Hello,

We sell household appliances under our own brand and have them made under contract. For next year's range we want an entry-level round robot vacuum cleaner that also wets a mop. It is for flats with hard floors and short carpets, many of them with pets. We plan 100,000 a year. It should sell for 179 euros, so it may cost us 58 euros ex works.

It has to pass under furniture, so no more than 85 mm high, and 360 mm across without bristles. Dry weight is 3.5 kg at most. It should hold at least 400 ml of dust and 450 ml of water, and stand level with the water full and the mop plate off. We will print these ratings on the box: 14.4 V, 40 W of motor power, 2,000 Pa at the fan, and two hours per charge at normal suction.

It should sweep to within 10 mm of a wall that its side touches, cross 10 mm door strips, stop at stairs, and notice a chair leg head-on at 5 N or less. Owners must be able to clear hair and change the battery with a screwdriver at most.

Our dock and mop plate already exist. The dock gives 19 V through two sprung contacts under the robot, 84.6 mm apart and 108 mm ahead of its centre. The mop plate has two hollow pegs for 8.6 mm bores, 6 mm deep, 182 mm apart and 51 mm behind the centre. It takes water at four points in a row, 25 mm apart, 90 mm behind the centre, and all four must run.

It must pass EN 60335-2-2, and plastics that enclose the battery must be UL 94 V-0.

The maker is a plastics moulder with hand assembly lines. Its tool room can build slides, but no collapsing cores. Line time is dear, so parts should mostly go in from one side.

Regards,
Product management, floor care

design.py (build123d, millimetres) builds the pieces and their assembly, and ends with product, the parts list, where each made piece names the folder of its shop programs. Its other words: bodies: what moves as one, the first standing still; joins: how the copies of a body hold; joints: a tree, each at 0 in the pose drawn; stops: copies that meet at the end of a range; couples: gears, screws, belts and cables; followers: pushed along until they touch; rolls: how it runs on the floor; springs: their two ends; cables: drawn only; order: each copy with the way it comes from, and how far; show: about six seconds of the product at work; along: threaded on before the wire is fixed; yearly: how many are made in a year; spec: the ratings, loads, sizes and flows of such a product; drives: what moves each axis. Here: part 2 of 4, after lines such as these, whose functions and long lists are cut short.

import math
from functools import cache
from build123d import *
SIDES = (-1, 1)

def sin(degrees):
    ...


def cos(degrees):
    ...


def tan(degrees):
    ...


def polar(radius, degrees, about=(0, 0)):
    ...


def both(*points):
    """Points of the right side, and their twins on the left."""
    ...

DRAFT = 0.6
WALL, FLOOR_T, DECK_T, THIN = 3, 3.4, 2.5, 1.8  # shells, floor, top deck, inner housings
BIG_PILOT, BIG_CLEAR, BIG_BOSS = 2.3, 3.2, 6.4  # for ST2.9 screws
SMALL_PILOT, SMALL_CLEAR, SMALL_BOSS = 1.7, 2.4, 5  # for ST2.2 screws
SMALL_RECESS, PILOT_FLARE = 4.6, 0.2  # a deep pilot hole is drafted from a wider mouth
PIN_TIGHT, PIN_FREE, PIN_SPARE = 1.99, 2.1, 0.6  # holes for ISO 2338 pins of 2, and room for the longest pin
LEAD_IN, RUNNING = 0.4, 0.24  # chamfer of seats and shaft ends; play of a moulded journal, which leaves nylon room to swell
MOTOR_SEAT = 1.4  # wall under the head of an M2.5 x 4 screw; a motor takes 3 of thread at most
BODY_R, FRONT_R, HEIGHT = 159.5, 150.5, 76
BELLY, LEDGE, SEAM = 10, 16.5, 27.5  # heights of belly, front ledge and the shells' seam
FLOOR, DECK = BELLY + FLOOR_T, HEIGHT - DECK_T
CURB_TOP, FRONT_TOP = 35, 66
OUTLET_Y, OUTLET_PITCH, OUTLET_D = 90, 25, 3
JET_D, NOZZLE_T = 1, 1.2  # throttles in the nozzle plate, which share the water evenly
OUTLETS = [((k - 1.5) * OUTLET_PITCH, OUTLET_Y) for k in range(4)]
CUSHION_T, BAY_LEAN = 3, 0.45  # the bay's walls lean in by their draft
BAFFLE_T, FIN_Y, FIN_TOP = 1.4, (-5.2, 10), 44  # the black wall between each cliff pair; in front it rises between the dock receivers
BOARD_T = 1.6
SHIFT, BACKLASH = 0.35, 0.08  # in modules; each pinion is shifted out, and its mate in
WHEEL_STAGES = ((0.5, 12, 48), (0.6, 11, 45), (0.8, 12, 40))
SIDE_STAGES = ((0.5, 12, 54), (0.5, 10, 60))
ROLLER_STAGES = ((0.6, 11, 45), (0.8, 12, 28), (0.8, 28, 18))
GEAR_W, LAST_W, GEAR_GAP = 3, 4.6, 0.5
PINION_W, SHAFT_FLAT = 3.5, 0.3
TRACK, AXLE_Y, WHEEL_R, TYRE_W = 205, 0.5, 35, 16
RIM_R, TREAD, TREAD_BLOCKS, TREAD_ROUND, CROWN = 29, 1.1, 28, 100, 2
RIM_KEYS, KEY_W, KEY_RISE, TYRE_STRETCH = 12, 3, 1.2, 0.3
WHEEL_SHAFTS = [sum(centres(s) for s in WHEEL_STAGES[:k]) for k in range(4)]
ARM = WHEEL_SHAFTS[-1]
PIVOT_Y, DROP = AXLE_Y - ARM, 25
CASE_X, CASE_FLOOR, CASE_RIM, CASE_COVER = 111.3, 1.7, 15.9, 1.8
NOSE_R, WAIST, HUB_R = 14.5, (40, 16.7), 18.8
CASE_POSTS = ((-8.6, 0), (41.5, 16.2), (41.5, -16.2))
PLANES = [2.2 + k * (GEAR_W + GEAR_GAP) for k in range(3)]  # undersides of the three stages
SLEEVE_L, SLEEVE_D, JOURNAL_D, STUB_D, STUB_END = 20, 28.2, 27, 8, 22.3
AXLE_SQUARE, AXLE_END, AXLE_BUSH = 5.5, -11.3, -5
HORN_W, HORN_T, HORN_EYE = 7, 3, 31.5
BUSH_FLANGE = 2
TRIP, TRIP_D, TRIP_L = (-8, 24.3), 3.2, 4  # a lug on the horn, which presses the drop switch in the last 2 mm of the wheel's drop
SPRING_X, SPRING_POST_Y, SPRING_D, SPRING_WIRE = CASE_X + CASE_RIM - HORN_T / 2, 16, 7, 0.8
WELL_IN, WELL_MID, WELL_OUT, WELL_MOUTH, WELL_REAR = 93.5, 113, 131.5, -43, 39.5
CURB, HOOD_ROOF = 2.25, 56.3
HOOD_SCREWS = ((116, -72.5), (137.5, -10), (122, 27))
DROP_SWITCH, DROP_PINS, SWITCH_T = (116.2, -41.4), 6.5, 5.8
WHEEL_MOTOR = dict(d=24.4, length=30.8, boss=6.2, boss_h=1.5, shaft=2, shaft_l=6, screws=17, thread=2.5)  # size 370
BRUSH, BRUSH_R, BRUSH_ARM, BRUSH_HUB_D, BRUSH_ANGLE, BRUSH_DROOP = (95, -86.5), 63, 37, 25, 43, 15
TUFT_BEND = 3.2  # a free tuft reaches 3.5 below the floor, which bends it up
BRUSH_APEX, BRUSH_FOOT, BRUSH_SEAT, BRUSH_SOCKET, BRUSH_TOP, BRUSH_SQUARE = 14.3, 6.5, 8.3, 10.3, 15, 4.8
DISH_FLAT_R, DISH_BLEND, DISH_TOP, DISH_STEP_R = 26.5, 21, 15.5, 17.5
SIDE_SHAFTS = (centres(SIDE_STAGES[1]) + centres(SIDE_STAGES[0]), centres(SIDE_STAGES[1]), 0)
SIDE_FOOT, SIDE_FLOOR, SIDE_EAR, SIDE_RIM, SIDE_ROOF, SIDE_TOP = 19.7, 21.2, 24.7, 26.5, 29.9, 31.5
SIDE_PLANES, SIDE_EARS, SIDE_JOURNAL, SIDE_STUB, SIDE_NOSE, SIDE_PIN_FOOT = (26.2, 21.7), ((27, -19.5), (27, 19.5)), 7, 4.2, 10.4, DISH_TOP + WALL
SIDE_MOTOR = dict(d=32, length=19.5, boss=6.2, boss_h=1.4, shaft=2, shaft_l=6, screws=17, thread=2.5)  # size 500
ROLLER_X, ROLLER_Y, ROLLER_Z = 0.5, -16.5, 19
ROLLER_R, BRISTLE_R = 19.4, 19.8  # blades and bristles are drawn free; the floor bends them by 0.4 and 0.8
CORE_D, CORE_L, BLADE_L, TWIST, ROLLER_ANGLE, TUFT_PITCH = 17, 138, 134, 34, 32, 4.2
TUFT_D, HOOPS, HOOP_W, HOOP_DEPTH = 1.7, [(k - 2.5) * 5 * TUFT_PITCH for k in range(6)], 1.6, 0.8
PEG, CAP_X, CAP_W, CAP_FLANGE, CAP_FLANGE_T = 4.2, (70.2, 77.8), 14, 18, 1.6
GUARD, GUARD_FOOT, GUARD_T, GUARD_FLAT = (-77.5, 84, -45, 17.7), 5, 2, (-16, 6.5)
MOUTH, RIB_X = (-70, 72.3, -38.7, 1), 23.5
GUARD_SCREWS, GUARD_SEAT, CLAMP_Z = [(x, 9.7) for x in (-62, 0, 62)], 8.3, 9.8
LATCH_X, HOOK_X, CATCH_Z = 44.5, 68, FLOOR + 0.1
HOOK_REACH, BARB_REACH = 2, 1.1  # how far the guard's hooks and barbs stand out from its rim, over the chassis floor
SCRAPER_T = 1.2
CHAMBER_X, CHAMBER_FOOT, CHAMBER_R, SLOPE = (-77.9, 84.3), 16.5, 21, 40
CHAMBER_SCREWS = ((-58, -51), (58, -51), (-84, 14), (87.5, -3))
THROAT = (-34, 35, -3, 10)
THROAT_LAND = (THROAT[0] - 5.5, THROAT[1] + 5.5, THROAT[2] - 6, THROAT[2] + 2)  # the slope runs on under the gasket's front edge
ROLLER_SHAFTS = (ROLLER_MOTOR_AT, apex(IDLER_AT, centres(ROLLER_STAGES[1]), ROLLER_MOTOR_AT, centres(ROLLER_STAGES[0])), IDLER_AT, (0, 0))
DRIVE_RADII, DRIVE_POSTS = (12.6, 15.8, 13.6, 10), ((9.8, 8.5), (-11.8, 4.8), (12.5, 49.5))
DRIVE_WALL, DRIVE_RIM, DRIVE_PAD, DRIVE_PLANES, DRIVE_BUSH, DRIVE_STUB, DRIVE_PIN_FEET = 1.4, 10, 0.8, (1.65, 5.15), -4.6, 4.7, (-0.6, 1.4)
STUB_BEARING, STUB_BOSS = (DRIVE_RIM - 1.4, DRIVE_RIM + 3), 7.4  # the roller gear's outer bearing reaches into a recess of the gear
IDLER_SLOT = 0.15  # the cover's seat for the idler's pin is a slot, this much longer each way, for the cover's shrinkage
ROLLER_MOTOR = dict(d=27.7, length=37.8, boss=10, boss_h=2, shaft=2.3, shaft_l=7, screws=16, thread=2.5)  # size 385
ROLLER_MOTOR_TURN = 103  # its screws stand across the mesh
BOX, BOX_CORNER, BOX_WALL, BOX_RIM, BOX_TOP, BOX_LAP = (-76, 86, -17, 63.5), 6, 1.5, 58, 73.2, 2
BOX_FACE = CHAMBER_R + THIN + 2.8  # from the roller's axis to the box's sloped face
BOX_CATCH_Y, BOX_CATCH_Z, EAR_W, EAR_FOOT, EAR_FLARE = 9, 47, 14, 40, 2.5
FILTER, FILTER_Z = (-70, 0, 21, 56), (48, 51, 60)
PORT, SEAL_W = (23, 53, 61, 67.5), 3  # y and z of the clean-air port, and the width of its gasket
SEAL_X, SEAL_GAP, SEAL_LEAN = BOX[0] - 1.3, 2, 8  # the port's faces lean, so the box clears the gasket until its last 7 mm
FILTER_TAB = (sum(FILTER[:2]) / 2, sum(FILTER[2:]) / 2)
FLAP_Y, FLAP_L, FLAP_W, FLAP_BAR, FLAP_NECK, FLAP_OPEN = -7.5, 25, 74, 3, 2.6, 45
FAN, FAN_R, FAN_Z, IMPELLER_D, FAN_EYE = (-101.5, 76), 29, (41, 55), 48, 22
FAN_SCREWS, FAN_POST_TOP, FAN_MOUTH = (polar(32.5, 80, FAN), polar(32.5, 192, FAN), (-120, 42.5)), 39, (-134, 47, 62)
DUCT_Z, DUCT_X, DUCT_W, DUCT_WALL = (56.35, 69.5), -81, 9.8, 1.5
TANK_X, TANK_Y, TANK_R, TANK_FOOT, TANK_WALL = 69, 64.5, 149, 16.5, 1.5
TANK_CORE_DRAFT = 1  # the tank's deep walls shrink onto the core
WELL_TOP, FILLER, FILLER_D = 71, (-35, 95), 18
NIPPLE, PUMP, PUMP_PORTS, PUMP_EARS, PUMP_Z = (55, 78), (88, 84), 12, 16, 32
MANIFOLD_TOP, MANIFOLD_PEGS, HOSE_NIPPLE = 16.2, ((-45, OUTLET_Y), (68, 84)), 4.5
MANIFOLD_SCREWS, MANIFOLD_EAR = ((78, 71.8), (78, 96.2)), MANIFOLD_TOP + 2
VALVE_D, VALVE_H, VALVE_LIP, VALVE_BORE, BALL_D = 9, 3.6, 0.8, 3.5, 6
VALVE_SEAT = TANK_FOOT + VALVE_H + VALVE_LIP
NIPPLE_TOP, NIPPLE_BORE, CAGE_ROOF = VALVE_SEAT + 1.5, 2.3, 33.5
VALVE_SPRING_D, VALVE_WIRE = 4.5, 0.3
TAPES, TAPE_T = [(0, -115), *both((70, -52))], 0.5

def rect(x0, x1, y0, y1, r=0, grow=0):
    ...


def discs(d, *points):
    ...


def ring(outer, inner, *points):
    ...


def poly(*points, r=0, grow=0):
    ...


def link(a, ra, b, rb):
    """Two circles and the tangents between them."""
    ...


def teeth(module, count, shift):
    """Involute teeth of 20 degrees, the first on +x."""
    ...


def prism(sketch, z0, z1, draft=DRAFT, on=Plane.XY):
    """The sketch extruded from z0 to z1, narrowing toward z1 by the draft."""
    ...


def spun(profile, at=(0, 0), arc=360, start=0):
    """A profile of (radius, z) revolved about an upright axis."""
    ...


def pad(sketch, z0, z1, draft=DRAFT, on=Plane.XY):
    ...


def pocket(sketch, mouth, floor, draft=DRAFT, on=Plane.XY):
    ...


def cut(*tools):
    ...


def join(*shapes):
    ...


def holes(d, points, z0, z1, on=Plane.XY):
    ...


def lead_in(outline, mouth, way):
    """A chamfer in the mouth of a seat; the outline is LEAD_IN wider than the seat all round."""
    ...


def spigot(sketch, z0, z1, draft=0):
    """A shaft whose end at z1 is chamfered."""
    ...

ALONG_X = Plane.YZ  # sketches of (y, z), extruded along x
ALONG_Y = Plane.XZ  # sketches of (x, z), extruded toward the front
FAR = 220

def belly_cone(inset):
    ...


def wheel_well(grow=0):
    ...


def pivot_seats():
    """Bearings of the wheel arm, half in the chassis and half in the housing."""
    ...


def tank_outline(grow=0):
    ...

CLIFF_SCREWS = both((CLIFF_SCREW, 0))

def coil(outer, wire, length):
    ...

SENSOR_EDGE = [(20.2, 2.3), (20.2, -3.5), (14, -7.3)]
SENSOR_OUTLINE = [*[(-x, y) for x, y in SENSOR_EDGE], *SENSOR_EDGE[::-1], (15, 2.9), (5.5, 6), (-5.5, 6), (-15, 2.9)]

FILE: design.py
FIN_SLOT = [(-1, -7.3), (-1, FIN_Y[1] + 0.6), (1, FIN_Y[1] + 0.6), (1, -7.3)]
FRONT_SENSOR_OUTLINE = [*[(-x, y) for x, y in SENSOR_EDGE], *FIN_SLOT, *SENSOR_EDGE[::-1], (20.2, 28.5), (6, 28.5), (6, 22), (3, 19), (-14, 19), (-20.2, 12)]


def sensor_board(outline):
    with BuildPart() as board:
        pad(poly(*outline), 0, BOARD_T, 0)
        holes(SMALL_CLEAR, CLIFF_SCREWS, 0, BOARD_T)
    return board.part


def make_sensor_board():
    return sensor_board(SENSOR_OUTLINE)


def make_front_sensor_board():
    return sensor_board(FRONT_SENSOR_OUTLINE)


# ---------------------------------------------------------------- gears
def d_cut(d, grow=0):
    """A motor shaft's section, with its flat toward +x."""
    return discs(d + 2 * grow) & rect(-d, d / 2 - SHAFT_FLAT + grow, -d, d)


def pinion(stage, bore):
    """The flat drives it; retaining compound keeps it on the shaft."""
    with BuildPart() as gear:
        pad(teeth(stage[0], stage[1], SHIFT), 0, PINION_W, 0)
        pocket(d_cut(bore, 0.04), 0, PINION_W, 0)
    return gear.part


def make_pinion():
    return pinion(WHEEL_STAGES[0], WHEEL_MOTOR["shaft"])


def make_roller_pinion():
    return pinion(ROLLER_STAGES[0], ROLLER_MOTOR["shaft"])


def stepped_gear(driven, driving, width):
    """The wheel of one stage and the pinion of the next, on one pin."""
    with BuildPart() as gear:
        pad(teeth(driven[0], driven[2], -SHIFT), 0, GEAR_W, 0)
        pad(teeth(driving[0], driving[1], SHIFT), GEAR_W, GEAR_W + GEAR_GAP + width, 0)
        pocket(ring(driven[0] * (driven[2] - 9), driving[0] * (driving[1] + 4)), GEAR_W, GEAR_W - 1, 5)
        holes(PIN_FREE, [(0, 0)], 0, 20)
    return gear.part


def make_first_gear():
    return stepped_gear(*WHEEL_STAGES[:2], GEAR_W + 0.2)


def make_second_gear():
    """It serves the wheels and the roller."""
    return stepped_gear(*WHEEL_STAGES[1:], LAST_W)


def make_side_gear():
    return stepped_gear(*SIDE_STAGES, 4.2)


def square(flats, grow=0):
    return rect(-flats / 2, flats / 2, -flats / 2, flats / 2, flats / 8, grow)


def make_axle_gear():
    module, _, count = WHEEL_STAGES[2]
    top = PLANES[2] + LAST_W
    with BuildPart() as gear:
        pad(teeth(module, count, -SHIFT), PLANES[2], top, 0)
        pocket(ring(25, 10), top, top - 2.2, 5)
        spigot(discs(6 - RUNNING), top, CASE_RIM + CASE_COVER - 0.2)
        pad(discs(10), PLANES[2], CASE_FLOOR + BUSH_FLANGE + 0.2, 1)
        pad(discs(8 - RUNNING), PLANES[2], AXLE_BUSH + 0.6, 0)
        spigot(square(AXLE_SQUARE), AXLE_BUSH + 0.6, AXLE_END, DRAFT)
        holes(BIG_PILOT, [(0, 0)], AXLE_END, -1.5)
        pocket(discs(3.2), CASE_RIM + CASE_COVER, 0)
    return gear.part


def make_brush_gear():
    module, _, count = SIDE_STAGES[1]
    low = SIDE_PLANES[1]
    with BuildPart() as gear:
        pad(teeth(module, count, -SHIFT), low, low + 4, 0)
        pocket(ring(25, 7.5), low + 4, low + 2, 5)
        pad(discs(9), low, SIDE_FLOOR + 0.1, 0)
        pad(discs(SIDE_JOURNAL - RUNNING), low, BRUSH_TOP, 0)
        spigot(square(BRUSH_SQUARE), BRUSH_TOP, BRUSH_SOCKET, DRAFT)
        pad(discs(5.6), low + 4, SIDE_ROOF - 0.15, 0)
        spigot(discs(SIDE_STUB - RUNNING), low + 4, SIDE_TOP - 0.2)
        holes(SMALL_PILOT, [(0, 0)], BRUSH_SOCKET, BRUSH_TOP + 0.6)
        pocket(discs(SMALL_PILOT - 0.1), BRUSH_TOP + 0.6, low + 5, 1)
    return gear.part


def make_idler_gear():
    module, _, count = ROLLER_STAGES[1]
    with BuildPart() as gear:
        pad(teeth(module, count, -SHIFT), 0, LAST_W, 0)
        pocket(ring(15.5, 6), LAST_W, 2, 5)
        holes(PIN_FREE, [(0, 0)], 0, LAST_W)
    return gear.part


PEG_END = CHAMBER_X[0] - (ROLLER_X - CORE_L / 2 + 4)


def make_roller_gear():
    module, _, count = ROLLER_STAGES[2]
    low, root, end = DRIVE_PLANES[1], STUB_BEARING[0] - 0.6, STUB_BEARING[1]
    with BuildPart() as gear:
        pad(teeth(module, count, SHIFT), low, low + LAST_W, 0)
        pocket(discs(STUB_BOSS + 0.8), low + LAST_W, root, 1)
        pad(discs(DRIVE_STUB - RUNNING), root, end, 0)
        pad(discs(8), low, DRIVE_WALL + BUSH_FLANGE + 0.2, 1)
        pad(discs(6 - RUNNING), low, DRIVE_BUSH + 0.6, 0)
        pad(square(PEG), DRIVE_BUSH + 0.6, PEG_END + 1)
        pad(square(PEG), PEG_END + 1, PEG_END, 25)
        pocket(discs(2.6), end, PEG_END + 4, 1)
    return gear.part


# ---------------------------------------------------------------- drive wheels
def motor_screws(motor, at=(0, 0), turn=90):
    return [polar(motor["screws"] / 2, turn + a, at) for a in (0, 180)]


def arm_outline(grow=0):
    return link((0, 0), NOSE_R + grow, (WAIST[0], 0), WAIST[1] + grow) + discs(2 * (HUB_R + grow), (ARM, 0))


def arm_room(grow=0):
    return arm_outline(grow - CASE_FLOOR)


WHEEL_PINS = [(x, 0) for x in WHEEL_SHAFTS[1:3]]


@cache
def make_right_gear_case():
    with BuildPart() as case:
        pad(arm_outline() + discs(SMALL_BOSS + 0.2, *CASE_POSTS[1:]), CASE_RIM, 0, 0.8)
        pad(rect(-HORN_W / 2, HORN_W / 2, 10, HORN_EYE + 3.5, 2), CASE_RIM, CASE_RIM - HORN_T, 0)  # the spring's horn
        pad(link(TRIP, TRIP_D / 2 + 0.6, (0, NOSE_R + 1), HORN_W / 2 + 1), CASE_RIM, CASE_RIM - HORN_T, 0)
        pad(discs(TRIP_D, TRIP), CASE_RIM - HORN_T, CASE_RIM - HORN_T - TRIP_L)
        holes(2.5, [(0.5, HORN_EYE)], 0, CASE_RIM)
        pocket(arm_room(), CASE_RIM, CASE_FLOOR)
        pad(discs(SMALL_BOSS - 0.3, *CASE_POSTS), CASE_FLOOR, CASE_RIM)
        pad(discs(SLEEVE_D), 0, WELL_IN - CASE_X + 0.1, 0.8)  # the motor's sleeve; its end is the arm's inner pivot
        pad(discs(JOURNAL_D), WELL_IN - CASE_X + 0.1, -SLEEVE_L, 1)
        pocket(discs(WHEEL_MOTOR["d"] + 0.6), -SLEEVE_L, 0)
        pad(discs(15.4, (ARM, 0)), 0, AXLE_BUSH)
        holes(11.94, [(ARM, 0)], AXLE_BUSH, CASE_RIM)  # seat of an ISO 2795 flanged bush 8 x 12 x 8
        lead_in(discs(11.94 + 2 * LEAD_IN, (ARM, 0)), CASE_FLOOR, -1)
        for at, plane in zip(WHEEL_PINS, PLANES):
            pad(discs(5, at), CASE_FLOOR, plane - 0.15)
        pad(discs(4.4, *WHEEL_PINS), 0, -1.2, 0)
        holes(PIN_TIGHT, WHEEL_PINS, 0, CASE_RIM)
        holes(WHEEL_MOTOR["boss"] + 0.1, [(0, 0)], 0, CASE_FLOOR)
        holes(2.8, motor_screws(WHEEL_MOTOR), 0, CASE_FLOOR)
        holes(5.4, motor_screws(WHEEL_MOTOR), CASE_FLOOR, MOTOR_SEAT)
        holes(SMALL_PILOT, CASE_POSTS, CASE_RIM, CASE_RIM - 8.4)
        pocket(discs(2.4, *CASE_POSTS), 0, 5.8, 1)
    return case.part


def make_left_gear_case():
    with BuildPart() as case:
        add(make_right_gear_case().mirror(Plane.XZ))
    return case.part


def make_gear_cover():
    top = CASE_RIM + CASE_COVER
    with BuildPart() as cover:
        pad(arm_outline() + discs(SMALL_BOSS + 0.2, *CASE_POSTS[1:]), CASE_RIM, top, 1)
        pad(arm_room(-0.15) - arm_room(-1.25) - [Pos(*at) * square(9) for at in CASE_POSTS], CASE_RIM, CASE_RIM - 1.2, 0)  # dust lip
        pad(discs(5, WHEEL_PINS[0]), CASE_RIM, PLANES[1] + GEAR_W + 0.4)
        pad(discs(5, WHEEL_PINS[1]) + discs(9, (ARM, 0)), CASE_RIM, PLANES[2] + LAST_W + 0.2, 0)
        pad(discs(STUB_D + 3), top, WELL_OUT - CASE_X, 0)
        pad(discs(STUB_D), top, STUB_END, 0)  # the arm's outer pivot
        pocket(discs(4.4), STUB_END, top)
        holes(PIN_FREE - 0.05, WHEEL_PINS, 0, 16 + PIN_SPARE)
        holes(6, [(ARM, 0)], 0, top)
        holes(SMALL_CLEAR, CASE_POSTS, 0, top)
    return cover.part


WHEEL_MID = TRACK / 2 - CASE_X
WHEEL_SEAT = AXLE_END - 2


def crowned(radius):
    """The rim's crown, which keeps the tyre centred."""
    edge = radius - TYRE_W / 2 * tan(CROWN)
    return spun(poly((0, -TYRE_W / 2), (edge, -TYRE_W / 2), (radius, 0), (edge, TYRE_W / 2), (0, TYRE_W / 2)))


def keyed_rim(radius):
    """The crown, with the keys that drive the tyre."""
    star = Sketch() + [Rot(0, 0, 360 * k / RIM_KEYS) * rect(radius - 3, radius + 4, -KEY_W / 2, KEY_W / 2) for k in range(RIM_KEYS)]
    keys = (prism(star, 0, TYRE_W, 1) + prism(star, 0, -TYRE_W, 1)) & crowned(radius + KEY_RISE)
    return crowned(radius) + keys


def make_wheel():
    inboard, outboard = WHEEL_MID - TYRE_W / 2, WHEEL_MID + TYRE_W / 2
    with BuildPart() as wheel:
        with Locations((0, 0, WHEEL_MID)):
            add(keyed_rim(RIM_R))
        pocket(discs(2 * RIM_R - 5.6), outboard, inboard + 2.8, 1)
        pad(discs(10.8), inboard + 1, AXLE_BUSH - 0.3)
        add([Rot(0, 0, 60 * k) * prism(rect(4.5, RIM_R - 1.5, -0.8, 0.8), inboard + 1, AXLE_BUSH - 1) for k in range(6)])
        pocket(square(AXLE_SQUARE + 0.07), AXLE_BUSH, AXLE_END)
        lead_in(square(AXLE_SQUARE + 0.07, LEAD_IN), AXLE_BUSH - 0.3, -1)
        pocket(discs(6.4), inboard, WHEEL_SEAT, 1)
        holes(BIG_CLEAR, [(0, 0)], inboard, AXLE_END)  # the square takes the torque, not the screw
    return wheel.part


def make_tyre():
    """Stretched over the rim. Chevron blocks run between two rows of slanted ones."""
    edge = TYRE_W / 2
    blocks = (
        poly((-4.2, 0), (-2.4, 2.9), (4, 2.9), (2.2, 0), (4, -2.9), (-2.4, -2.9)),
        *(poly((0.9, s * 3.9), (7.3, s * 3.9), (5.7, s * (edge + 1)), (-0.7, s * (edge + 1))) for s in SIDES),
    )
    tread = spun(discs(2 * TREAD_ROUND, (WHEEL_R - TREAD_ROUND, 0)) & rect(0, 2 * WHEEL_R, -edge, edge))
    row = [prism(offset(block, 0.3, kind=Kind.INTERSECTION), WHEEL_R - TREAD - 1, WHEEL_R + 0.2, 18, ALONG_X) & tread for block in blocks]
    with BuildPart() as tyre:
        pad(discs(2 * (WHEEL_R - TREAD)), -edge, edge, 0)
        with PolarLocations(0, TREAD_BLOCKS):
            add(row)
        cut(keyed_rim(RIM_R - TYRE_STRETCH))
    return tyre.part


def housing_solid(grow):
    """A low roof over the gear case and a drum over the tyre; grown by the wall, the outside."""
    drum = prism(discs(2 * (WHEEL_R + 1.3 + grow), (AXLE_Y, WHEEL_R)), 80, 120, 0, ALONG_X) & prism(rect(70, WELL_MID + 0.2 + grow, -60, 60), CURB_TOP, HEIGHT)
    roof = prism(rect(70, FAR, -FAR, FAR), 0, HOOD_ROOF - THIN + grow, 0)
    return prism(wheel_well(0.25 + grow), CURB_TOP, HEIGHT) & (drum + roof)


DROP_SWITCH_PINS = [(DROP_SWITCH[0] + s * DROP_PINS / 2, DROP_SWITCH[1]) for s in SIDES]


def horn_slot():
    inboard, lug = SPRING_X - HORN_T / 2 - 0.6, PIVOT_Y + TRIP[0]
    return rect(inboard, SPRING_X + HORN_T / 2 + 0.6, lug - 2.8, PIVOT_Y + 15) + rect(inboard - TRIP_L, SPRING_X, lug - 2.8, lug + 2.2)


@cache
def make_right_wheel_housing():
    eye = WHEEL_R + HORN_EYE
    with BuildPart() as housing:
        add(housing_solid(THIN))
        for x, y in HOOD_SCREWS:
            pad(link((x, y), 3.4, (x - 5, y) if x > WELL_OUT else (x, y - math.copysign(6, y)), 3.4), CURB_TOP, CURB_TOP + 2, 0)
        cut(housing_solid(0))
        pad(rect(CASE_X + 10, CASE_X + CASE_RIM + 0.5, AXLE_Y - 3, AXLE_Y + 3), HOOD_ROOF - 1, WHEEL_R + HUB_R, 0)  # the arm's upper stop
        cut(*pivot_seats())
        pocket(horn_slot(), HOOD_ROOF + 1, HOOD_ROOF - 3, 0)
        post = rect(SPRING_X - 4, SPRING_X + 4, SPRING_POST_Y - 0.1, SPRING_POST_Y + 2.2)
        pad(post + rect(SPRING_X - 4, SPRING_X - 2.2, SPRING_POST_Y, SPRING_POST_Y + 5) + rect(SPRING_X + 1.2, SPRING_X + 3, SPRING_POST_Y, SPRING_POST_Y + 4.5), HOOD_ROOF - 1, eye + 3.5)
        pocket(rect(SPRING_X - 0.65, SPRING_X + 0.65, SPRING_POST_Y - 1, SPRING_POST_Y + 3), eye + 4, eye - 0.4, 1)  # the spring's hook lies in this notch
        pad(rect(SPRING_X - 5.25, SPRING_X - 3.85, -31, SPRING_POST_Y - 3), HOOD_ROOF - 1, eye + 1.5)  # a fence keeps the loom off the spring
        pad(discs(2.05, *DROP_SWITCH_PINS), HOOD_ROOF, HOOD_ROOF + 5, 0)
        holes(BIG_CLEAR, HOOD_SCREWS, CURB_TOP, CURB_TOP + 2)
    return housing.part


def make_left_wheel_housing():
    with BuildPart() as housing:
        add(make_right_wheel_housing().mirror(Plane.YZ))
    return housing.part


# ---------------------------------------------------------------- side brushes
def side_outline(grow=0):
    motor, middle, _ = SIDE_SHAFTS
    return link((middle, 0), 16.6 + grow, (motor, 0), 13.2 + grow) + discs(2 * (17.4 + grow))


def side_ears():
    return link(SIDE_EARS[0], 3.4, SIDE_EARS[1], 3.4)


def make_side_gear_case():
    middle = (SIDE_SHAFTS[1], 0)
    with BuildPart() as case:
        pad(side_outline(), SIDE_RIM, SIDE_FOOT)
        pad(side_ears(), SIDE_RIM, SIDE_EAR, 0)
        pocket(side_outline(-1.6), SIDE_RIM, SIDE_FLOOR)
        pad(discs(SIDE_NOSE), SIDE_FOOT, DISH_TOP + 0.2, 0)
        holes(SIDE_JOURNAL, [(0, 0)], DISH_TOP, SIDE_FLOOR)
        lead_in(discs(SIDE_JOURNAL + 2 * LEAD_IN), SIDE_FLOOR, -1)
        pad(discs(4.2, middle), SIDE_FLOOR, SIDE_PLANES[1] - 0.35, 0)
        pad(discs(4.2, middle), SIDE_FOOT, SIDE_PIN_FOOT + 0.2, 0)  # the pin's end stands on the chassis
        holes(PIN_TIGHT, [middle], SIDE_PIN_FOOT, SIDE_RIM)
        holes(BIG_CLEAR, SIDE_EARS, SIDE_EAR, SIDE_RIM)
    return case.part


def make_side_gear_cover():
    """It carries the motor."""
    motor, middle = (SIDE_SHAFTS[0], 0), (SIDE_SHAFTS[1], 0)
    with BuildPart() as cover:
        pad(side_outline(), SIDE_RIM, SIDE_TOP)
        pad(side_ears(), SIDE_RIM, SIDE_RIM + THIN, 0)
        pocket(side_outline(-1.6), SIDE_RIM, SIDE_ROOF)
        pad(discs(5, middle), SIDE_ROOF, SIDE_PLANES[0] + GEAR_W + 0.2, 0)
        holes(PIN_FREE - 0.05, [middle], SIDE_RIM, SIDE_PIN_FOOT + 12 + PIN_SPARE)
        holes(SIDE_STUB, [(0, 0)], SIDE_RIM, SIDE_TOP)
        holes(SIDE_MOTOR["boss"] + 0.1, [motor], SIDE_RIM, SIDE_TOP)
        holes(2.8, motor_screws(SIDE_MOTOR, motor), SIDE_RIM, SIDE_TOP)
        holes(5.4, motor_screws(SIDE_MOTOR, motor), SIDE_ROOF, SIDE_TOP - MOTOR_SEAT)
        holes(BIG_CLEAR, SIDE_EARS, SIDE_RIM, SIDE_TOP)
    return cover.part


def arm_frame(k):
    """Its z runs out along a brush arm, and its y points up."""
    return Plane(origin=(0, 0, BRUSH_APEX), x_dir=(-sin(120 * k), cos(120 * k), 0), z_dir=(*polar(cos(BRUSH_DROOP), 120 * k), -sin(BRUSH_DROOP)))


ARM_END, TUFT_END, TUFT_ROOT = BRUSH_ARM / cos(BRUSH_DROOP), BRUSH_R / cos(BRUSH_DROOP), 6


def brush_hub(inset=0):
    r, waist = BRUSH_HUB_D / 2 - inset, BRUSH_APEX - BRUSH_HUB_D / 2 * tan(BRUSH_DROOP)
    with BuildSketch() as profile:
        with BuildLine():
            Polyline((r, waist), (r - 0.1, BRUSH_TOP + inset), (0, BRUSH_TOP + inset), (0, BRUSH_FOOT + inset), (5.5, BRUSH_FOOT + inset))
            RadiusArc((5.5, BRUSH_FOOT + inset), (r, waist), -8.5 + inset)
        make_face()
    return spun(profile.sketch)


def make_side_brush():
    with BuildPart() as brush:
        add(brush_hub())
        for k in range(3):
            pad(rect(-2.25, 2.25, -1.8, 1.8, 1.2), 8, ARM_END, 0, arm_frame(k))
            holes(2, [(0, 0)], ARM_END - TUFT_ROOT, ARM_END, arm_frame(k))
        cut(brush_hub(2) - prism(discs(8.8), 0, 20))
        pocket(square(BRUSH_SQUARE + 0.08), BRUSH_TOP, BRUSH_SOCKET)
        holes(SMALL_RECESS, [(0, 0)], BRUSH_FOOT, BRUSH_SEAT)
        pocket(ring(10.4, 8), BRUSH_FOOT, BRUSH_FOOT + 0.7, 5)
        holes(SMALL_CLEAR, [(0, 0)], BRUSH_FOOT, BRUSH_TOP)
    return brush.part


def brush_tuft(bend):
    """A bundle of nylon bristles, fanning out along z from the arm's end; its tip is bent up that far."""
    length = TUFT_END - ARM_END
    with BuildPart() as tuft:
        pad(discs(2), -TUFT_ROOT, 0, 0)
        for share in (0, 1 / 3, 2 / 3, 1):
            with BuildSketch(Plane(origin=(0, bend * share**2 * (3 - share) / 2, share * length))):
                Ellipse(1.9 + 1.5 * share, 1 - 0.1 * share)
        loft()
        for k in range(-2, 3):
            pocket(poly((0.7 * k, length / 2), (1.1 * k + 0.2, length + 1), (1.1 * k - 0.2, length + 1)), -8, 8, 0, ALONG_Y)
    return tuft.part


def make_brush_tuft():
    return brush_tuft(TUFT_BEND)


# ---------------------------------------------------------------- roller, chamber and guard
def twisted(section, half):
    """A section swept into a chevron about z: from the middle it turns by TWIST toward both ends."""
    wing = [Solid.extrude_linear_with_rotation(Rot(0, 0, -TWIST / 2) * f, (0, 0, 0), (0, 0, half), TWIST * half / (BLADE_L / 2)) for f in section.faces()]
    return [w.fuse(w.mirror(Plane.XY)) for w in wing]


# Four chevron rows of tufts, which leave room for the guard's ribs: place along the roller, and angle
TUFTS = [(z, 90 * row + TWIST * (2 * abs(z) / BLADE_L - 0.5)) for row in range(4) for k in range(-15, 16) if abs(abs(z := k * TUFT_PITCH) - RIB_X) > 2]
TUFT_HOLE_END = 4.3


def hoops():
    """Rubber rings that lie in grooves of the core."""
    r, half = CORE_D / 2, HOOP_W / 2
    return [spun(poly((r, z - half), (r, z + half), (r - HOOP_DEPTH, z + half - 0.1), (r - HOOP_DEPTH, z - half + 0.1)), start=22) for z in HOOPS]


def moulded_core():
    half = CORE_L / 2
    with BuildPart() as core:
        pad(discs(CORE_D), -half, half, 0)
        cut(*hoops())
        pocket(discs(12.2), half, 4 - half, 0.5)
        holes(12.94, [(0, 0)], half, half - 5)  # seat of a 624 bearing
        lead_in(discs(12.94 + 2 * LEAD_IN), half, -1)
        pocket(square(PEG + 0.1), -half, 5 - half, 0)
        pocket(square(PEG + 0.1, 0.8), -half, 0.8 - half, 45)  # it finds the drive peg
    return core.part


def make_roller_core():
    """Each tuft is stapled into a hole of its own."""
    hole = prism(discs(TUFT_D), CORE_D / 2 + 1, TUFT_HOLE_END, 0, ALONG_X)
    with BuildPart() as core:
        add(moulded_core())
        cut(*[Pos(0, 0, z) * Rot(0, 0, a) * hole for z, a in TUFTS])
    return core.part


def make_roller_blades():
    """Four chevron blades on broad feet, moulded over the core in one with two hair shields and six hoops, which tie them round it."""
    flank = [(CORE_D / 2 - 1, 2.2), (CORE_D / 2 + 0.5, 2.2), (CORE_D / 2 + 1.8, 0.85), (ROLLER_R, 0.5)]
    fin = poly(*[(x, -y) for x, y in flank], *flank[::-1])
    blade = twisted(fin, BLADE_L / 2 + 0.5)[0] & prism(discs(50), -BLADE_L / 2, BLADE_L / 2, 0)
    with BuildPart() as blades:
        for s in SIDES:
            pad(discs(23), s * (BLADE_L / 2 - 0.5), s * CORE_L / 2, 0)
        with PolarLocations(0, 4, 45):
            add(blade)
        for s in SIDES:  # notches that pass the guard's ribs
            pocket(ring(50, 22.6), s * RIB_X - 2, s * RIB_X + 2, 0)
        holes(CORE_D, [(0, 0)], -CORE_L, CORE_L)
        join(*hoops())
    return blades.part


def make_roller_tuft():
    """Bristles folded round a wire staple; x runs out from the roller's axis."""
    with BuildPart() as tuft:
        pad(discs(TUFT_D + 0.08), CORE_D / 2 - 2.3, CORE_D / 2, 0, ALONG_X)
        pad(discs(TUFT_D - 0.1), CORE_D / 2, BRISTLE_R, -2, ALONG_X)
    return tuft.part


def make_roller_cap():
    """It holds the roller's bearing, and lies in a notch of the chamber. Its flange, between that rib and the guard's stop, holds the roller both ways."""
    z0, z1, end = CAP_X[0] - ROLLER_X, CAP_X[1] - ROLLER_X, CORE_L / 2
    with BuildPart() as cap:
        pad(rect(-CAP_W / 2, CAP_W / 2, -CAP_W / 2, CAP_W / 2, 2), z1, z0)
        pad(square(CAP_FLANGE), z1, z1 - CAP_FLANGE_T, 0)
        pocket(rect(-CAP_W / 2, CAP_W / 2, -CAP_W / 2, CAP_W / 2, 2, -1.6), z1, z0 + THIN)
        pad(discs(6), z0, end, 0)
        spigot(discs(4.04), end, end - 5)
    return cap.part


def slope_frame(distance):
    """A plane on the slope between chamber and dust box, that far from the roller's axis; its y runs down the slope."""
    return Plane(origin=(0, ROLLER_Y + distance * sin(SLOPE), ROLLER_Z + distance * cos(SLOPE)), x_dir=(1, 0, 0), z_dir=(0, sin(SLOPE), cos(SLOPE)))


def slope_z(distance, y):
    return ROLLER_Z + (distance - (y - ROLLER_Y) * sin(SLOPE)) / cos(SLOPE)


def chamber_solid(grow):
    """The room round the roller; grown by the wall, the outside."""
    r = CHAMBER_R + grow
    front, top, tangent = (polar(r, a, (ROLLER_Y, ROLLER_Z)) for a in (180, 110, 90 - SLOPE))
    with BuildSketch() as profile:
        with BuildLine():
            ThreePointArc(front, top, tangent)
            Polyline(tangent, (30, slope_z(r, 30)), (front[0] - 0.2, slope_z(r, 30)), front)
        make_face()
    ends = rect(CHAMBER_X[0] + THIN - grow, CHAMBER_X[1] - THIN + grow, -FAR, FAR)
    return prism(profile.sketch, -100, 100, 0, ALONG_X) & prism(ends, CHAMBER_FOOT, 60)


CAP_RIB = CAP_X[1] - CAP_FLANGE_T - 2.1, CAP_X[1] - CAP_FLANGE_T - 0.05
DRIVE = Plane(origin=(CHAMBER_X[0], ROLLER_Y, ROLLER_Z), x_dir=(0, -1, 0), z_dir=(-1, 0, 0))


def notch(half, top, r):
    """A notch of (y, z) about the roller's axis, open downward."""
    return poly((ROLLER_Y - half - 0.3, 5), (ROLLER_Y + half + 0.3, 5), (ROLLER_Y + half, top), (ROLLER_Y - half, top), r=r)

@cache
def make_roller_chamber():
    x0, x1 = CHAMBER_X
    flange = rect(x0, x1 + 2, ROLLER_Y - CHAMBER_R - 2, GUARD[3] + 4.5) + rect(-HOOK_X - 6, HOOK_X + 6, GUARD[2] - 2.5, ROLLER_Y)
    for x, y in CHAMBER_SCREWS:
        flange += link((x, y), 2.8, (x, y + 6) if y < GUARD[2] else (x - math.copysign(8, x), y), 2.8)
    with BuildPart() as chamber:
        add(chamber_solid(THIN))
        pad(flange, CHAMBER_FOOT, CHAMBER_FOOT + THIN, 0)
        pad(rect(BOX[0], x1 - 1, BOX[2] - 4, BOX[2] - 2), ROLLER_Z + CHAMBER_R, 67)  # front wall of the well
        add(prism(rect(*THROAT_LAND), ROLLER_Z, 45) & prism(rect(-FAR, FAR, -FAR, FAR), 0, -CHAMBER_R, 0, slope_frame(CHAMBER_R + THIN)))
        cut(chamber_solid(0))
        seat = rect(*CAP_RIB, -FAR, FAR)
        add(prism(seat, 45, CHAMBER_FOOT) & chamber_solid(THIN / 2))
        pocket(notch(CAP_W / 2, ROLLER_Z + CAP_W / 2 + 0.05, 1.5), CAP_X[0], CAP_X[1] + 1, 0, ALONG_X)
        for u, v in DRIVE_POSTS[:2]:  # bosses for the gear case's screws
            add(prism(rect(x0 + 1, x0 + 5, ROLLER_Y - u - 2.7, ROLLER_Y - u + 2.7), 45, ROLLER_Z + v - 2.7) & chamber_solid(THIN / 2))
        pocket(notch(6.8, ROLLER_Z + 6.8, 6.5), x0 - 1, x0 + 6, 0, ALONG_X)
        holes(SMALL_PILOT, DRIVE_POSTS[:2], 1, -6, DRIVE)
        pocket(rect(*THROAT, 3), 20, 50, 0)
        holes(SMALL_CLEAR, CHAMBER_SCREWS, CHAMBER_FOOT, CHAMBER_FOOT + THIN)
    return chamber.part


def drive_outline(grow=0):
    outline = Sketch() + [discs(2 * (r + grow), at) for at, r in zip(ROLLER_SHAFTS, DRIVE_RADII)]
    return outline if grow else outline + discs(SMALL_BOSS + 0.2, *DRIVE_POSTS) + discs(4, *[(0.8 * u + 0.2 * m, 0.8 * v + 0.2 * n) for (u, v), (m, n) in zip(DRIVE_POSTS, ((0, 9), (0, 9), (10, 35)))])


def make_roller_gear_case():
    motor, first, idler, _ = ROLLER_SHAFTS
    with BuildPart() as case:
        pad(drive_outline(), DRIVE_RIM, 0, 0.8)
        pocket(drive_outline(-DRIVE_WALL), DRIVE_RIM, DRIVE_WALL)
        pad(discs(24, motor), 0, -DRIVE_PAD, 0)
        pad(discs(13.4), 0, DRIVE_BUSH)
        holes(9.94, [(0, 0)], DRIVE_BUSH, DRIVE_WALL)  # seat of an ISO 2795 flanged bush 6 x 10 x 6
        lead_in(discs(9.94 + 2 * LEAD_IN), DRIVE_WALL, -1)
        pad(discs(5, first), DRIVE_WALL, DRIVE_PLANES[0] - 0.1, 0)
        pad(discs(3.8, idler), DRIVE_WALL, DRIVE_PLANES[1] - 0.15)
        pad(discs(4.4, first), 0, DRIVE_PIN_FEET[0] - 1.1, 0)
        for at, foot in zip((first, idler), DRIVE_PIN_FEET):
            holes(PIN_TIGHT, [at], foot, DRIVE_RIM)
        holes(ROLLER_MOTOR["boss"] + 0.1, [motor], -1, DRIVE_WALL)
        holes(2.8, motor_screws(ROLLER_MOTOR, motor, ROLLER_MOTOR_TURN), -1, DRIVE_WALL)
        pocket(discs(SMALL_CLEAR + 0.3, *DRIVE_POSTS[:2]), 0, DRIVE_RIM, 0.8)
        holes(SMALL_PILOT, DRIVE_POSTS[2:], DRIVE_RIM - 6, DRIVE_RIM)
    return case.part


def make_roller_gear_cover():
    """It is of acetal, as the roller gear's nylon stub runs in it, greased."""
    top, seat = DRIVE_RIM + DRIVE_WALL, PIN_FREE - 0.05
    _, first, idler, _ = ROLLER_SHAFTS
    way = math.degrees(math.atan2(first[1] - idler[1], first[0] - idler[0]))
    with BuildPart() as cover:
        pad(drive_outline(), DRIVE_RIM, top, 0)
        pad(discs(4.6, first, idler), top, top + PIN_SPARE + 1, 0)
        holes(seat, [first], 0, top + PIN_SPARE)
        pocket(link(polar(-IDLER_SLOT, way, idler), seat / 2, polar(IDLER_SLOT, way, idler), seat / 2), 0, top + PIN_SPARE, 0)
        pad(discs(STUB_BOSS), *STUB_BEARING, 0)
        holes(DRIVE_STUB, [(0, 0)], *STUB_BEARING)
        lead_in(discs(DRIVE_STUB + 2 * LEAD_IN), STUB_BEARING[0], 1)
        holes(SMALL_CLEAR, DRIVE_POSTS, 0, top)
    return cover.part


def guard_skin(lift):
    """All that lies above the guard's underside, lifted that far. It slopes up toward both edges, to ride over carpet."""
    front, rear = GUARD_FLAT
    rise = BELLY - GUARD_FOOT
    side = poly((GUARD[2] - (front - GUARD[2]) / 5, BELLY + rise / 5 + lift), (front, GUARD_FOOT + lift), (rear, GUARD_FOOT + lift), (GUARD[3] + 3, BELLY + 0.7 + lift), (GUARD[3] + 3, 40), (GUARD[2] - 5, 40))
    return prism(side, -FAR, FAR, 0, ALONG_X)


def latch_profile():
    """An arch of (y, z): one leg stands on the guard, the other carries the barbs and the finger tab."""
    y, top = GUARD[3] - 2.85, 16.3
    outer = discs(5.1, (y, top)) + poly((y - 2.55, top), (y - 2.7, 8.6), (y + 2.7, 8.6), (y + 2.55, top))
    inner = discs(2.94, (y, top)) + poly((y - 1.47, top), (y - 1.6, 8), (y + 1.6, 8), (y + 1.47, top))
    return outer - inner


@cache
def make_guard():
    rear = GUARD[3]
    with BuildPart() as guard:
        add(prism(rect(*GUARD, 3), CATCH_Z, 0) & guard_skin(0))
        cut(prism(rect(*GUARD, 3, -1.6), CATCH_Z + 1, 0) & guard_skin(GUARD_T))
        pocket(rect(*MOUTH, 0.5) - rect(ROLLER_X - RIB_X - 0.6, ROLLER_X - RIB_X + 0.6, -FAR, FAR) - rect(ROLLER_X + RIB_X - 0.6, ROLLER_X + RIB_X + 0.6, -FAR, FAR), 0, CATCH_Z + 1, 0)
        pocket(rect(GUARD[0] - 1, GUARD[0] + 3, ROLLER_Y - 7, ROLLER_Y + 7), CATCH_Z + 1, ROLLER_Z - 7.2, 0)
        # saddle and end stop of the roller's cap
        add(prism(rect(CAP_RIB[0], CAP_RIB[1] - 0.25, ROLLER_Y - 6, ROLLER_Y + 6), GUARD_FOOT + 1.5, ROLLER_Z - CAP_W / 2 - 0.05) & guard_skin(1))
        add(prism(rect(CAP_X[1] + 0.3, CAP_X[1] + 2.1, ROLLER_Y - 7, ROLLER_Y + 7), GUARD_FOOT + 1.5, CHAMBER_FOOT - 1) & guard_skin(1))
        add(prism(discs(6.8, *GUARD_SCREWS), GUARD_FOOT + 1, CLAMP_Z) & guard_skin(1))
        holes(SMALL_RECESS, GUARD_SCREWS, 0, GUARD_SEAT)
        holes(SMALL_CLEAR, GUARD_SCREWS, 0, CLAMP_Z)
        for s in SIDES:
            x = s * LATCH_X
            pocket(rect(x - 12.5, x + 12.5, rear - 4.3, rear + 1), 0, CATCH_Z + 1, -DRAFT)
            add(prism(latch_profile(), x - 11, x + 11, 0, ALONG_X) & prism(rect(x - 10, x + 10, 0, 30), 8, 20))
            pad(rect(x - 7.2, x + 7.2, rear - 1.3, rear + 2, 0.5), 8.5, 9.7, 0)
            barb = poly((rear - 0.6, CATCH_Z), (rear + BARB_REACH, CATCH_Z), (rear + BARB_REACH, CATCH_Z + 0.4), (rear - 0.6, CATCH_Z + 3))
            for t in SIDES:
                pad(barb, x + t * 7.6, x + t * 9.8, 0, ALONG_X)
            pad(rect(s * HOOK_X - 4, s * HOOK_X + 4, GUARD[2] - HOOK_REACH, GUARD[2] + 1.6), CATCH_Z, CATCH_Z + 1.3, 10)
            pad(rect(s * 25 - 4, s * 25 + 4, GUARD[2], GUARD[2] + 1.6), CATCH_Z, CHAMBER_FOOT - 2.1, 0)
    return guard.part


SCRAPER_X = (MOUTH[0] + 0.4, MOUTH[1] - 0.4)
SCRAPER_SEAT = GUARD_FOOT + GUARD_T
SCRAPER_PEGS = both((22, 3.3), (66, 3.3))
SCRAPER = [(6, SCRAPER_SEAT), (6, SCRAPER_SEAT + SCRAPER_T), (0.4, SCRAPER_SEAT + SCRAPER_T), (-4.9, 0.2), (-4, -0.4), (0.9, SCRAPER_SEAT)]  # its lip is drawn free; the floor bends it by 0.4


def make_scraper():
    with BuildPart() as scraper:
        pad(poly(*SCRAPER), *SCRAPER_X, 0, ALONG_X)
        holes(2, SCRAPER_PEGS, SCRAPER_SEAT, CLAMP_Z)
    return scraper.part


def make_scraper_clamp():
    toe = SCRAPER_SEAT + SCRAPER_T - 0.15
    section = poly((1.2, toe), (4.6, toe), (4.8, CLAMP_Z), (11.7, CLAMP_Z), (11.7, CLAMP_Z + THIN), (3.4, CLAMP_Z + THIN), (1.2, toe + 0.9))
    with BuildPart() as clamp:
        add(prism(section, -FAR, FAR, 0, ALONG_X) & prism(rect(*SCRAPER_X, -10, 20), toe, 20))
        pad(discs(SMALL_BOSS, *GUARD_SCREWS), CLAMP_Z, 16.4)
        pad(discs(1.95, *SCRAPER_PEGS), toe, SCRAPER_SEAT + 0.1, 0)
        holes(SMALL_PILOT, GUARD_SCREWS, CLAMP_Z, 15.4)
    return clamp.part


# ---------------------------------------------------------------- dust box and air path
def box_solid(inset):
    """The tub: its front leans over the chamber, and one edge is bevelled to pass a mop socket."""
    face = prism(rect(-FAR, FAR, -FAR, FAR), inset, FAR, 0, slope_frame(BOX_FACE))
    corner = BOX[1] - 9 - inset * tan(22.5)
    foot = prism(poly((-FAR, FLOOR + inset), (corner, FLOOR + inset), (corner + 80, FLOOR + inset + 80), (-FAR, 95)), -FAR, FAR, 0, ALONG_Y)
    return prism(rect(*BOX, BOX_CORNER, -inset), BOX_RIM, 0) & face & foot


FLAP_Z = slope_z(BOX_FACE + BOX_WALL + FLAP_BAR / 2 + 0.05, FLAP_Y)
FLAP_SEATS = [ROLLER_X + s * (FLAP_W / 2 + 1.7) for s in SIDES]
BOX_CATCHES = tuple(zip(BOX[:2], SIDES))


def flap_bearing():
    """The flap's bar snaps through a neck into it; a slit frees the rear cheek."""
    r, neck = FLAP_BAR / 2 + 0.1, FLAP_NECK / 2
    return discs(2 * r) + poly((-neck, 0), (neck, 0), (neck, 1.4), (r + 0.3, 3.1), (-r - 0.3, 3.1), (-neck, 1.4)) + rect(0.4, r - 0.05, -5, 0)


@cache
def make_dust_box():
    with BuildPart() as box:
        add(box_solid(0))
        cut(box_solid(BOX_WALL))
        pocket(rect(*THROAT, 3), 20, 52, 0)
        for x in FLAP_SEATS:
            add(prism(rect(x - 1.2, x + 1.2, FLAP_Y - 3.6, FLAP_Y + 3), 40, FLAP_Z + 3) & box_solid(BOX_WALL / 2))
            cut(prism(Pos(FLAP_Y, FLAP_Z) * flap_bearing(), x - 1.5, x + 1.5, 0, ALONG_X) & box_solid(BOX_WALL))
        for x, way in BOX_CATCHES:
            barb = poly((x - way, BOX_CATCH_Z), (x + way * 0.7, BOX_CATCH_Z), (x + way * 0.7, BOX_CATCH_Z + 0.4), (x + way * 0.1, BOX_RIM), (x - way, BOX_RIM))
            pad(barb, -BOX_CATCH_Y - 3.5, -BOX_CATCH_Y + 3.5, 0, ALONG_Y)
    return box.part


BOX_GRIP, TANK_GRIP, GRIP_DEPTH = (22, 30), (20, 98), 14
GRIP_L, GRIP_W, BRIDGE_W, BRIDGE_T = 26, 46, 10, 2.4


def grip(x, y, grow=0):
    """A pocket with 18 mm for a finger on each side of its bridge."""
    return rect(x - GRIP_L / 2, x + GRIP_L / 2, y - GRIP_W / 2, y + GRIP_W / 2, 3, grow)


def make_grip_bridge():
    """Fingers hook under it. Its feet are welded on the pocket's floor."""
    half = GRIP_L / 2 - 0.25
    with BuildPart() as bridge:
        pad(rect(-half, half, -BRIDGE_W / 2, BRIDGE_W / 2), 0, GRIP_DEPTH - 0.2)
        fillet(bridge.edges().group_by(Axis.Z)[-1], 0.8)
        pocket(rect(-half, half, -BRIDGE_W, BRIDGE_W, grow=-2), 0, GRIP_DEPTH - 0.2 - BRIDGE_T)
    return bridge.part


def seal_frame(gap=0):
    """The leaning face round the box's port, or a plane that far toward the duct. Its x is the robot's y, and its z points at the box."""
    at, up = Vector(SEAL_X - gap, 0, BOX_RIM), Vector(-sin(SEAL_LEAN), 0, cos(SEAL_LEAN))
    return Plane(origin=at - up * BOX_RIM, x_dir=(0, 1, 0), z_dir=(cos(SEAL_LEAN), 0, sin(SEAL_LEAN)))


def seal_x(z, gap=0):
    return SEAL_X - gap - (z - BOX_RIM) * tan(SEAL_LEAN)


def ear_back(x, way):
    """The inner face of a catch's ear, in (x, z). Below the catch it flares into a tab for a fingertip."""
    return [(x + way * 0.1, BOX_RIM), (x + way * 0.25, BOX_CATCH_Z - 1.5), (x + way * (0.25 + EAR_FLARE), EAR_FOOT)]


def catch_window():
    return rect(BOX_CATCH_Y - 3.8, BOX_CATCH_Y + 3.8, BOX_CATCH_Z - 0.05, BOX_RIM)


@cache
def make_dust_box_lid():
    roof = BOX_TOP - BOX_WALL
    with BuildPart() as lid:
        pad(rect(*BOX, BOX_CORNER), BOX_RIM, BOX_TOP)
        pad(rect(*BOX, BOX_CORNER, -BOX_WALL - 0.08), BOX_RIM, BOX_RIM - BOX_LAP + 0.1, 0)
        pocket(rect(*BOX, BOX_CORNER, -BOX_WALL - 1.35), BOX_RIM - BOX_LAP, roof)
        pad(rect(*FILTER, 2, 1.55), roof + 1, FILTER_Z[0], 0.5)
        pad(rect(BOX[0] + 1, FILTER[0] - 0.5, PORT[0] - 1.4, PORT[1] + 1.4), roof + 1, PORT[2] - 1.4)  # a collar round the port
        pocket(rect(*FILTER, 2), FILTER_Z[0], FILTER_Z[2], 0.5)
        pocket(rect(*FILTER, 2, -1.2), FILTER_Z[2], roof)
        high = PORT[3] + SEAL_W
        pad(poly((BOX[0] + 1, BOX_RIM), (BOX[0] + 1, high), (seal_x(high), high), (SEAL_X, BOX_RIM)), SEAL_W - PORT[0], -PORT[1] - SEAL_W, 0, ALONG_Y)  # the gasket's land
        pocket(rect(*PORT, 2), BOX[0] - 4, FILTER[0] + 2, DRAFT, ALONG_X)
        pad(grip(*BOX_GRIP, THIN), roof + 1, BOX_TOP - GRIP_DEPTH - THIN)
        pocket(grip(*BOX_GRIP), BOX_TOP, BOX_TOP - GRIP_DEPTH)
        for x, way in BOX_CATCHES:
            back, top = ear_back(x, way), BOX_RIM + 4
            ear = poly((x - way, top), (x - way, BOX_RIM), *back, *[(u + way * 1.4, z) for u, z in back[::-1]], (x + way * 1.4, top))
            add(prism(ear, -FAR, FAR, 0, ALONG_Y) & prism(rect(-FAR, FAR, BOX_CATCH_Y - EAR_W / 2, BOX_CATCH_Y + EAR_W / 2), EAR_FOOT, top))
            pocket(catch_window(), x, x + way * 2, 0, ALONG_X)
    return lid.part


def make_inlet_flap():
    """Its z is the slope's normal and its x the hinge; the air lifts it."""
    r = FLAP_BAR / 2
    with BuildPart() as flap:
        pad(discs(FLAP_BAR), -FLAP_W / 2 - 3, FLAP_W / 2 + 3, 0, ALONG_X)
        pad(rect(-FLAP_W / 2, FLAP_W / 2, 0, FLAP_L, 1), -r - 0.05, 0, 0)
    return flap.part


def inlet_gasket_outline(grow):
    along = lambda y: (y - slope_frame(CHAMBER_R + THIN).origin.Y) / cos(SLOPE)
    return rect(THROAT[0], THROAT[1], along(THROAT[2]) - 2.4, along(THROAT[3]), 3, grow)


GASKETS = dict(
    inlet=(inlet_gasket_outline(4.9), inlet_gasket_outline(0.3), 4),
    outlet=(rect(*PORT, 2, SEAL_W), rect(*PORT, 2), 3),
    fan=(discs(FAN_EYE + 12), discs(FAN_EYE + 2), 2),
    mount=(discs(9.4), discs(3.2), 2),
    prefilter=(rect(*FILTER, 2, 0.8), Pos(*FILTER_TAB) * rect(-1.5, 1.5, -8.5, 8.5, 1), FILTER_Z[1] - FILTER_Z[0]),
    exhaust=(rect(-18, 18, -11, 11, 1), None, 3),
    cushion=(rect(-15, 15, -8, 8, 1), None, CUSHION_T),
    tape=(rect(-45, 45, -8, 8, 1), None, TAPE_T),
)


def die_cut(name):
    outline, opening, thickness = GASKETS[name]
    with BuildPart() as sheet:
        pad(outline - opening if opening else outline, 0, thickness, 0)
    return sheet.part


def make_inlet_gasket():
    return die_cut("inlet")


def make_outlet_gasket():
    return die_cut("outlet")


def make_fan_gasket():
    return die_cut("fan")


def make_fan_mount():
    return die_cut("mount")


def make_prefilter():
    return die_cut("prefilter")


def make_exhaust_foam():
    return die_cut("exhaust")


def make_battery_cushion():
    return die_cut("cushion")


def make_cover_tape():
    return die_cut("tape")


def duct_outline(grow=0):
    x, y = FAN
    corners = (DUCT_X, PORT[0] - 4.5), (DUCT_X, y + 8), (x + 9.5, y + 21), (x - 9.5, y + 21), (x - 21, y + 9), (x - 21, y - 10), (DUCT_X - DUCT_W, 38), (DUCT_X - DUCT_W, PORT[0] - 4.5)
    return poly(*corners, r=3 + grow, grow=grow)


def make_fan_duct():
    floor = DUCT_Z[0] + DUCT_WALL
    with BuildPart() as duct:
        pad(duct_outline(), floor, DUCT_Z[1])
        pad(Sketch() + [duct_outline(), *(link(at, 3.6, FAN, 8) for at in FAN_SCREWS)], DUCT_Z[0], floor, 0)
        pocket(duct_outline(-DUCT_WALL), DUCT_Z[1], floor)
        holes(FAN_EYE + 2, [FAN], DUCT_Z[0], floor)
        toe, back = seal_x(floor, SEAL_GAP), DUCT_X - 1.2
        land = poly((back, DUCT_Z[0]), (toe, DUCT_Z[0]), (toe, floor), (seal_x(DUCT_Z[1], SEAL_GAP), DUCT_Z[1]), (back, DUCT_Z[1]))
        pad(land, SEAL_W - PORT[0], -PORT[1] - SEAL_W, 0, ALONG_Y)  # the gasket's land
        pocket(rect(*PORT, 2), DUCT_X + 3, DUCT_X - 3, 0, ALONG_X)
        holes(BIG_CLEAR, FAN_SCREWS, DUCT_Z[0], floor)
    return duct.part


def make_duct_lid():
    with BuildPart() as lid:
        pad(duct_outline(-0.1), DUCT_Z[1], DUCT_Z[1] + DUCT_WALL, 0)
        pad(duct_outline(-DUCT_WALL - 0.1) - duct_outline(-DUCT_WALL - 1.3), DUCT_Z[1], DUCT_Z[1] - 1.2, 0)
    return lid.part


# ---------------------------------------------------------------- water
TANK_RIM = BOX_TOP - TANK_WALL


def tank_solid(inset, draft=DRAFT):
    return prism(tank_outline(-inset), TANK_RIM, TANK_FOOT + inset, draft) & belly_cone(FLOOR_T + 0.6 + inset)


@cache
def make_tank():
    with BuildPart() as tank:
        add(tank_solid(0))
        cut(tank_solid(TANK_WALL, TANK_CORE_DRAFT))
        pad(discs(VALVE_D + 3.2, NIPPLE), TANK_FOOT + 1, TANK_FOOT + VALVE_H)
        holes(VALVE_D, [NIPPLE], TANK_FOOT, TANK_FOOT + VALVE_H)
    return tank.part


FILLER_SCOOP = FILLER[0], FILLER[1] + 27


def filler_recess(grow=0):
    return link(FILLER, FILLER_D / 2 + 3.3 + grow, (FILLER[0], FILLER[1] + 19), 5.3 + grow)


def make_tank_top():
    with BuildPart() as top:
        pad(tank_outline(), TANK_RIM, BOX_TOP, 0)
        pad(tank_outline(-TANK_WALL - 0.1) - tank_outline(-TANK_WALL - 1.4), TANK_RIM, TANK_RIM - 2, 0)
        pad(grip(*TANK_GRIP, THIN), TANK_RIM, BOX_TOP - GRIP_DEPTH - THIN)
        pocket(grip(*TANK_GRIP), BOX_TOP, BOX_TOP - GRIP_DEPTH)
        pad(filler_recess(THIN), TANK_RIM, TANK_RIM - TANK_WALL, 0)
        pad(discs(FILLER_D + 2 * THIN, FILLER_SCOOP), TANK_RIM, BOX_TOP - 7 - THIN)
        pocket(filler_recess(), BOX_TOP, TANK_RIM, 0)
        pocket(discs(FILLER_D, FILLER_SCOOP), BOX_TOP, BOX_TOP - 7)  # a fingertip gets under the plug's tab here
        holes(FILLER_D, [FILLER], TANK_RIM - 3, BOX_TOP)
    return top.part


def make_filler_plug():
    with BuildPart() as plug:
        pad(filler_recess(-0.4), TANK_RIM, BOX_TOP - 0.2, 0)
        pad(ring(FILLER_D + 0.5, FILLER_D - 3.5, FILLER), TANK_RIM, BOX_TOP - 7, 1)
        holes(1.3, [FILLER], TANK_RIM - 1, BOX_TOP)  # vent
    return plug.part


def make_tank_valve():
    """A sleeve that seals round the manifold's nipple; when the tank is out, the ball seats on it."""
    r, top = VALVE_D / 2, VALVE_H + VALVE_LIP
    with BuildPart() as valve:
        add(spun(poly((2.6, 0), (r + 0.3, 0), (r + 0.3, VALVE_H), (r + 1, VALVE_H), (r + 1, top), (VALVE_BORE / 2, top), (VALVE_BORE / 2, 1.5))))
    return valve.part


def ball_over(bore):
    """How high the ball's centre lies over the edge of a hole."""
    return math.sqrt(BALL_D**2 - bore**2) / 2


BALL_Z = NIPPLE_TOP + ball_over(NIPPLE_BORE)
BALL_LIFT, BALL_SPARE = BALL_Z - VALVE_SEAT - ball_over(VALVE_BORE), 0.6
VALVE_SPRING_Z = BALL_Z + ball_over(VALVE_SPRING_D - 2 * VALVE_WIRE)
VALVE_SPRING_L = CAGE_ROOF - VALVE_SPRING_Z


def cage_solid():
    return prism(discs(VALVE_D + 6.8), TANK_FOOT + TANK_WALL, VALVE_SEAT + 1.5) + prism(discs(BALL_D + 4.2), VALVE_SEAT, CAGE_ROOF + 1.8)


def make_valve_cage():
    """It guides the ball, seats the spring and clamps the sleeve's lip; the water comes in by two slots."""
    foot = TANK_FOOT + TANK_WALL
    with BuildPart() as cage:
        add(cage_solid())
        pocket(discs(VALVE_D + 3.5), foot, VALVE_SEAT - 0.1)
        pocket(discs(BALL_D + 0.9), foot, CAGE_ROOF)
        pad(discs(3.2), CAGE_ROOF, BALL_Z + BALL_D / 2 + BALL_SPARE)
        pocket(rect(-12, 12, -1.2, 1.2), foot, BALL_Z)
    return cage.part


def make_valve_spring():
    return coil(VALVE_SPRING_D, VALVE_WIRE, VALVE_SPRING_L)


BARBS = [(PUMP[0], PUMP[1] + s * PUMP_PORTS / 2) for s in SIDES]


def channels(r):
    return link(NIPPLE, r, BARBS[0], r) + link(OUTLETS[-1], r, BARBS[1], r) + link(OUTLETS[0], r + 1.4, OUTLETS[-1], r + 1.4)


def nozzle_outline(grow=0):
    web = rect(NIPPLE[0] + 4, PUMP[0] - 4, NIPPLE[1] + 2, OUTLET_Y - 2, grow=grow)
    return channels(3.3 + grow) + web + link(MANIFOLD_PEGS[0], 2.8 + grow, OUTLETS[0], 2.8 + grow)


def make_nozzle_plate():
    """It closes the manifold, and lies in a recess of the floor, with its four nozzles in the outlets."""
    foot = FLOOR - NOZZLE_T
    with BuildPart() as plate:
        pad(nozzle_outline(), FLOOR, foot, 0)
        for at in MANIFOLD_PEGS:
            spigot(discs(2.4, at), FLOOR, FLOOR + 1.4)
        pad(discs(OUTLET_D - 0.2, *OUTLETS), foot, BELLY + 0.8, 5)
        holes(JET_D, OUTLETS, BELLY, FLOOR)
    return plate.part


def manifold_ears():
    return Sketch([link((x, y), 2.6, (x, y + math.copysign(3.5, PUMP[1] - y)), 2.6).face() for x, y in MANIFOLD_SCREWS])


def hose_nipples(places, z0, z1):
    neck = z1 - math.copysign(1.5, z1 - z0)
    pad(discs(HOSE_NIPPLE, *places), z0, neck)
    pad(discs(HOSE_NIPPLE - 2 * abs(neck - z0) * tan(DRAFT), *places), neck, z1, 18)


def make_manifold():
    """Two channels: tank to pump, and pump to the four outlets. It is welded to the nozzle plate and leak-tested before it is screwed in."""
    roof = MANIFOLD_TOP - 1.5
    with BuildPart() as manifold:
        pad(channels(3.3), FLOOR, MANIFOLD_TOP)
        pad(nozzle_outline() - channels(3), FLOOR, FLOOR + 1.5, 0)
        pad(manifold_ears(), MANIFOLD_TOP, MANIFOLD_EAR, 0)
        holes(2.5, MANIFOLD_PEGS, FLOOR, FLOOR + 1.5)
        holes(SMALL_CLEAR, MANIFOLD_SCREWS, MANIFOLD_TOP, MANIFOLD_EAR)
        pad(discs(4.4, NIPPLE), MANIFOLD_TOP, NIPPLE_TOP)
        hose_nipples(BARBS, MANIFOLD_TOP, MANIFOLD_TOP + 7)
        pocket(channels(1.7), FLOOR, roof, 0)
        pocket(discs(NIPPLE_BORE, *BARBS), MANIFOLD_TOP + 7, roof, 1)
        pocket(discs(NIPPLE_BORE, NIPPLE), NIPPLE_TOP, roof, 1)
        pocket(Pos(*NIPPLE) * rect(-3, 3, -0.6, 0.6), NIPPLE_TOP, VALVE_SEAT + 0.2, 0)  # water passes here, under the lifted ball
    return manifold.part
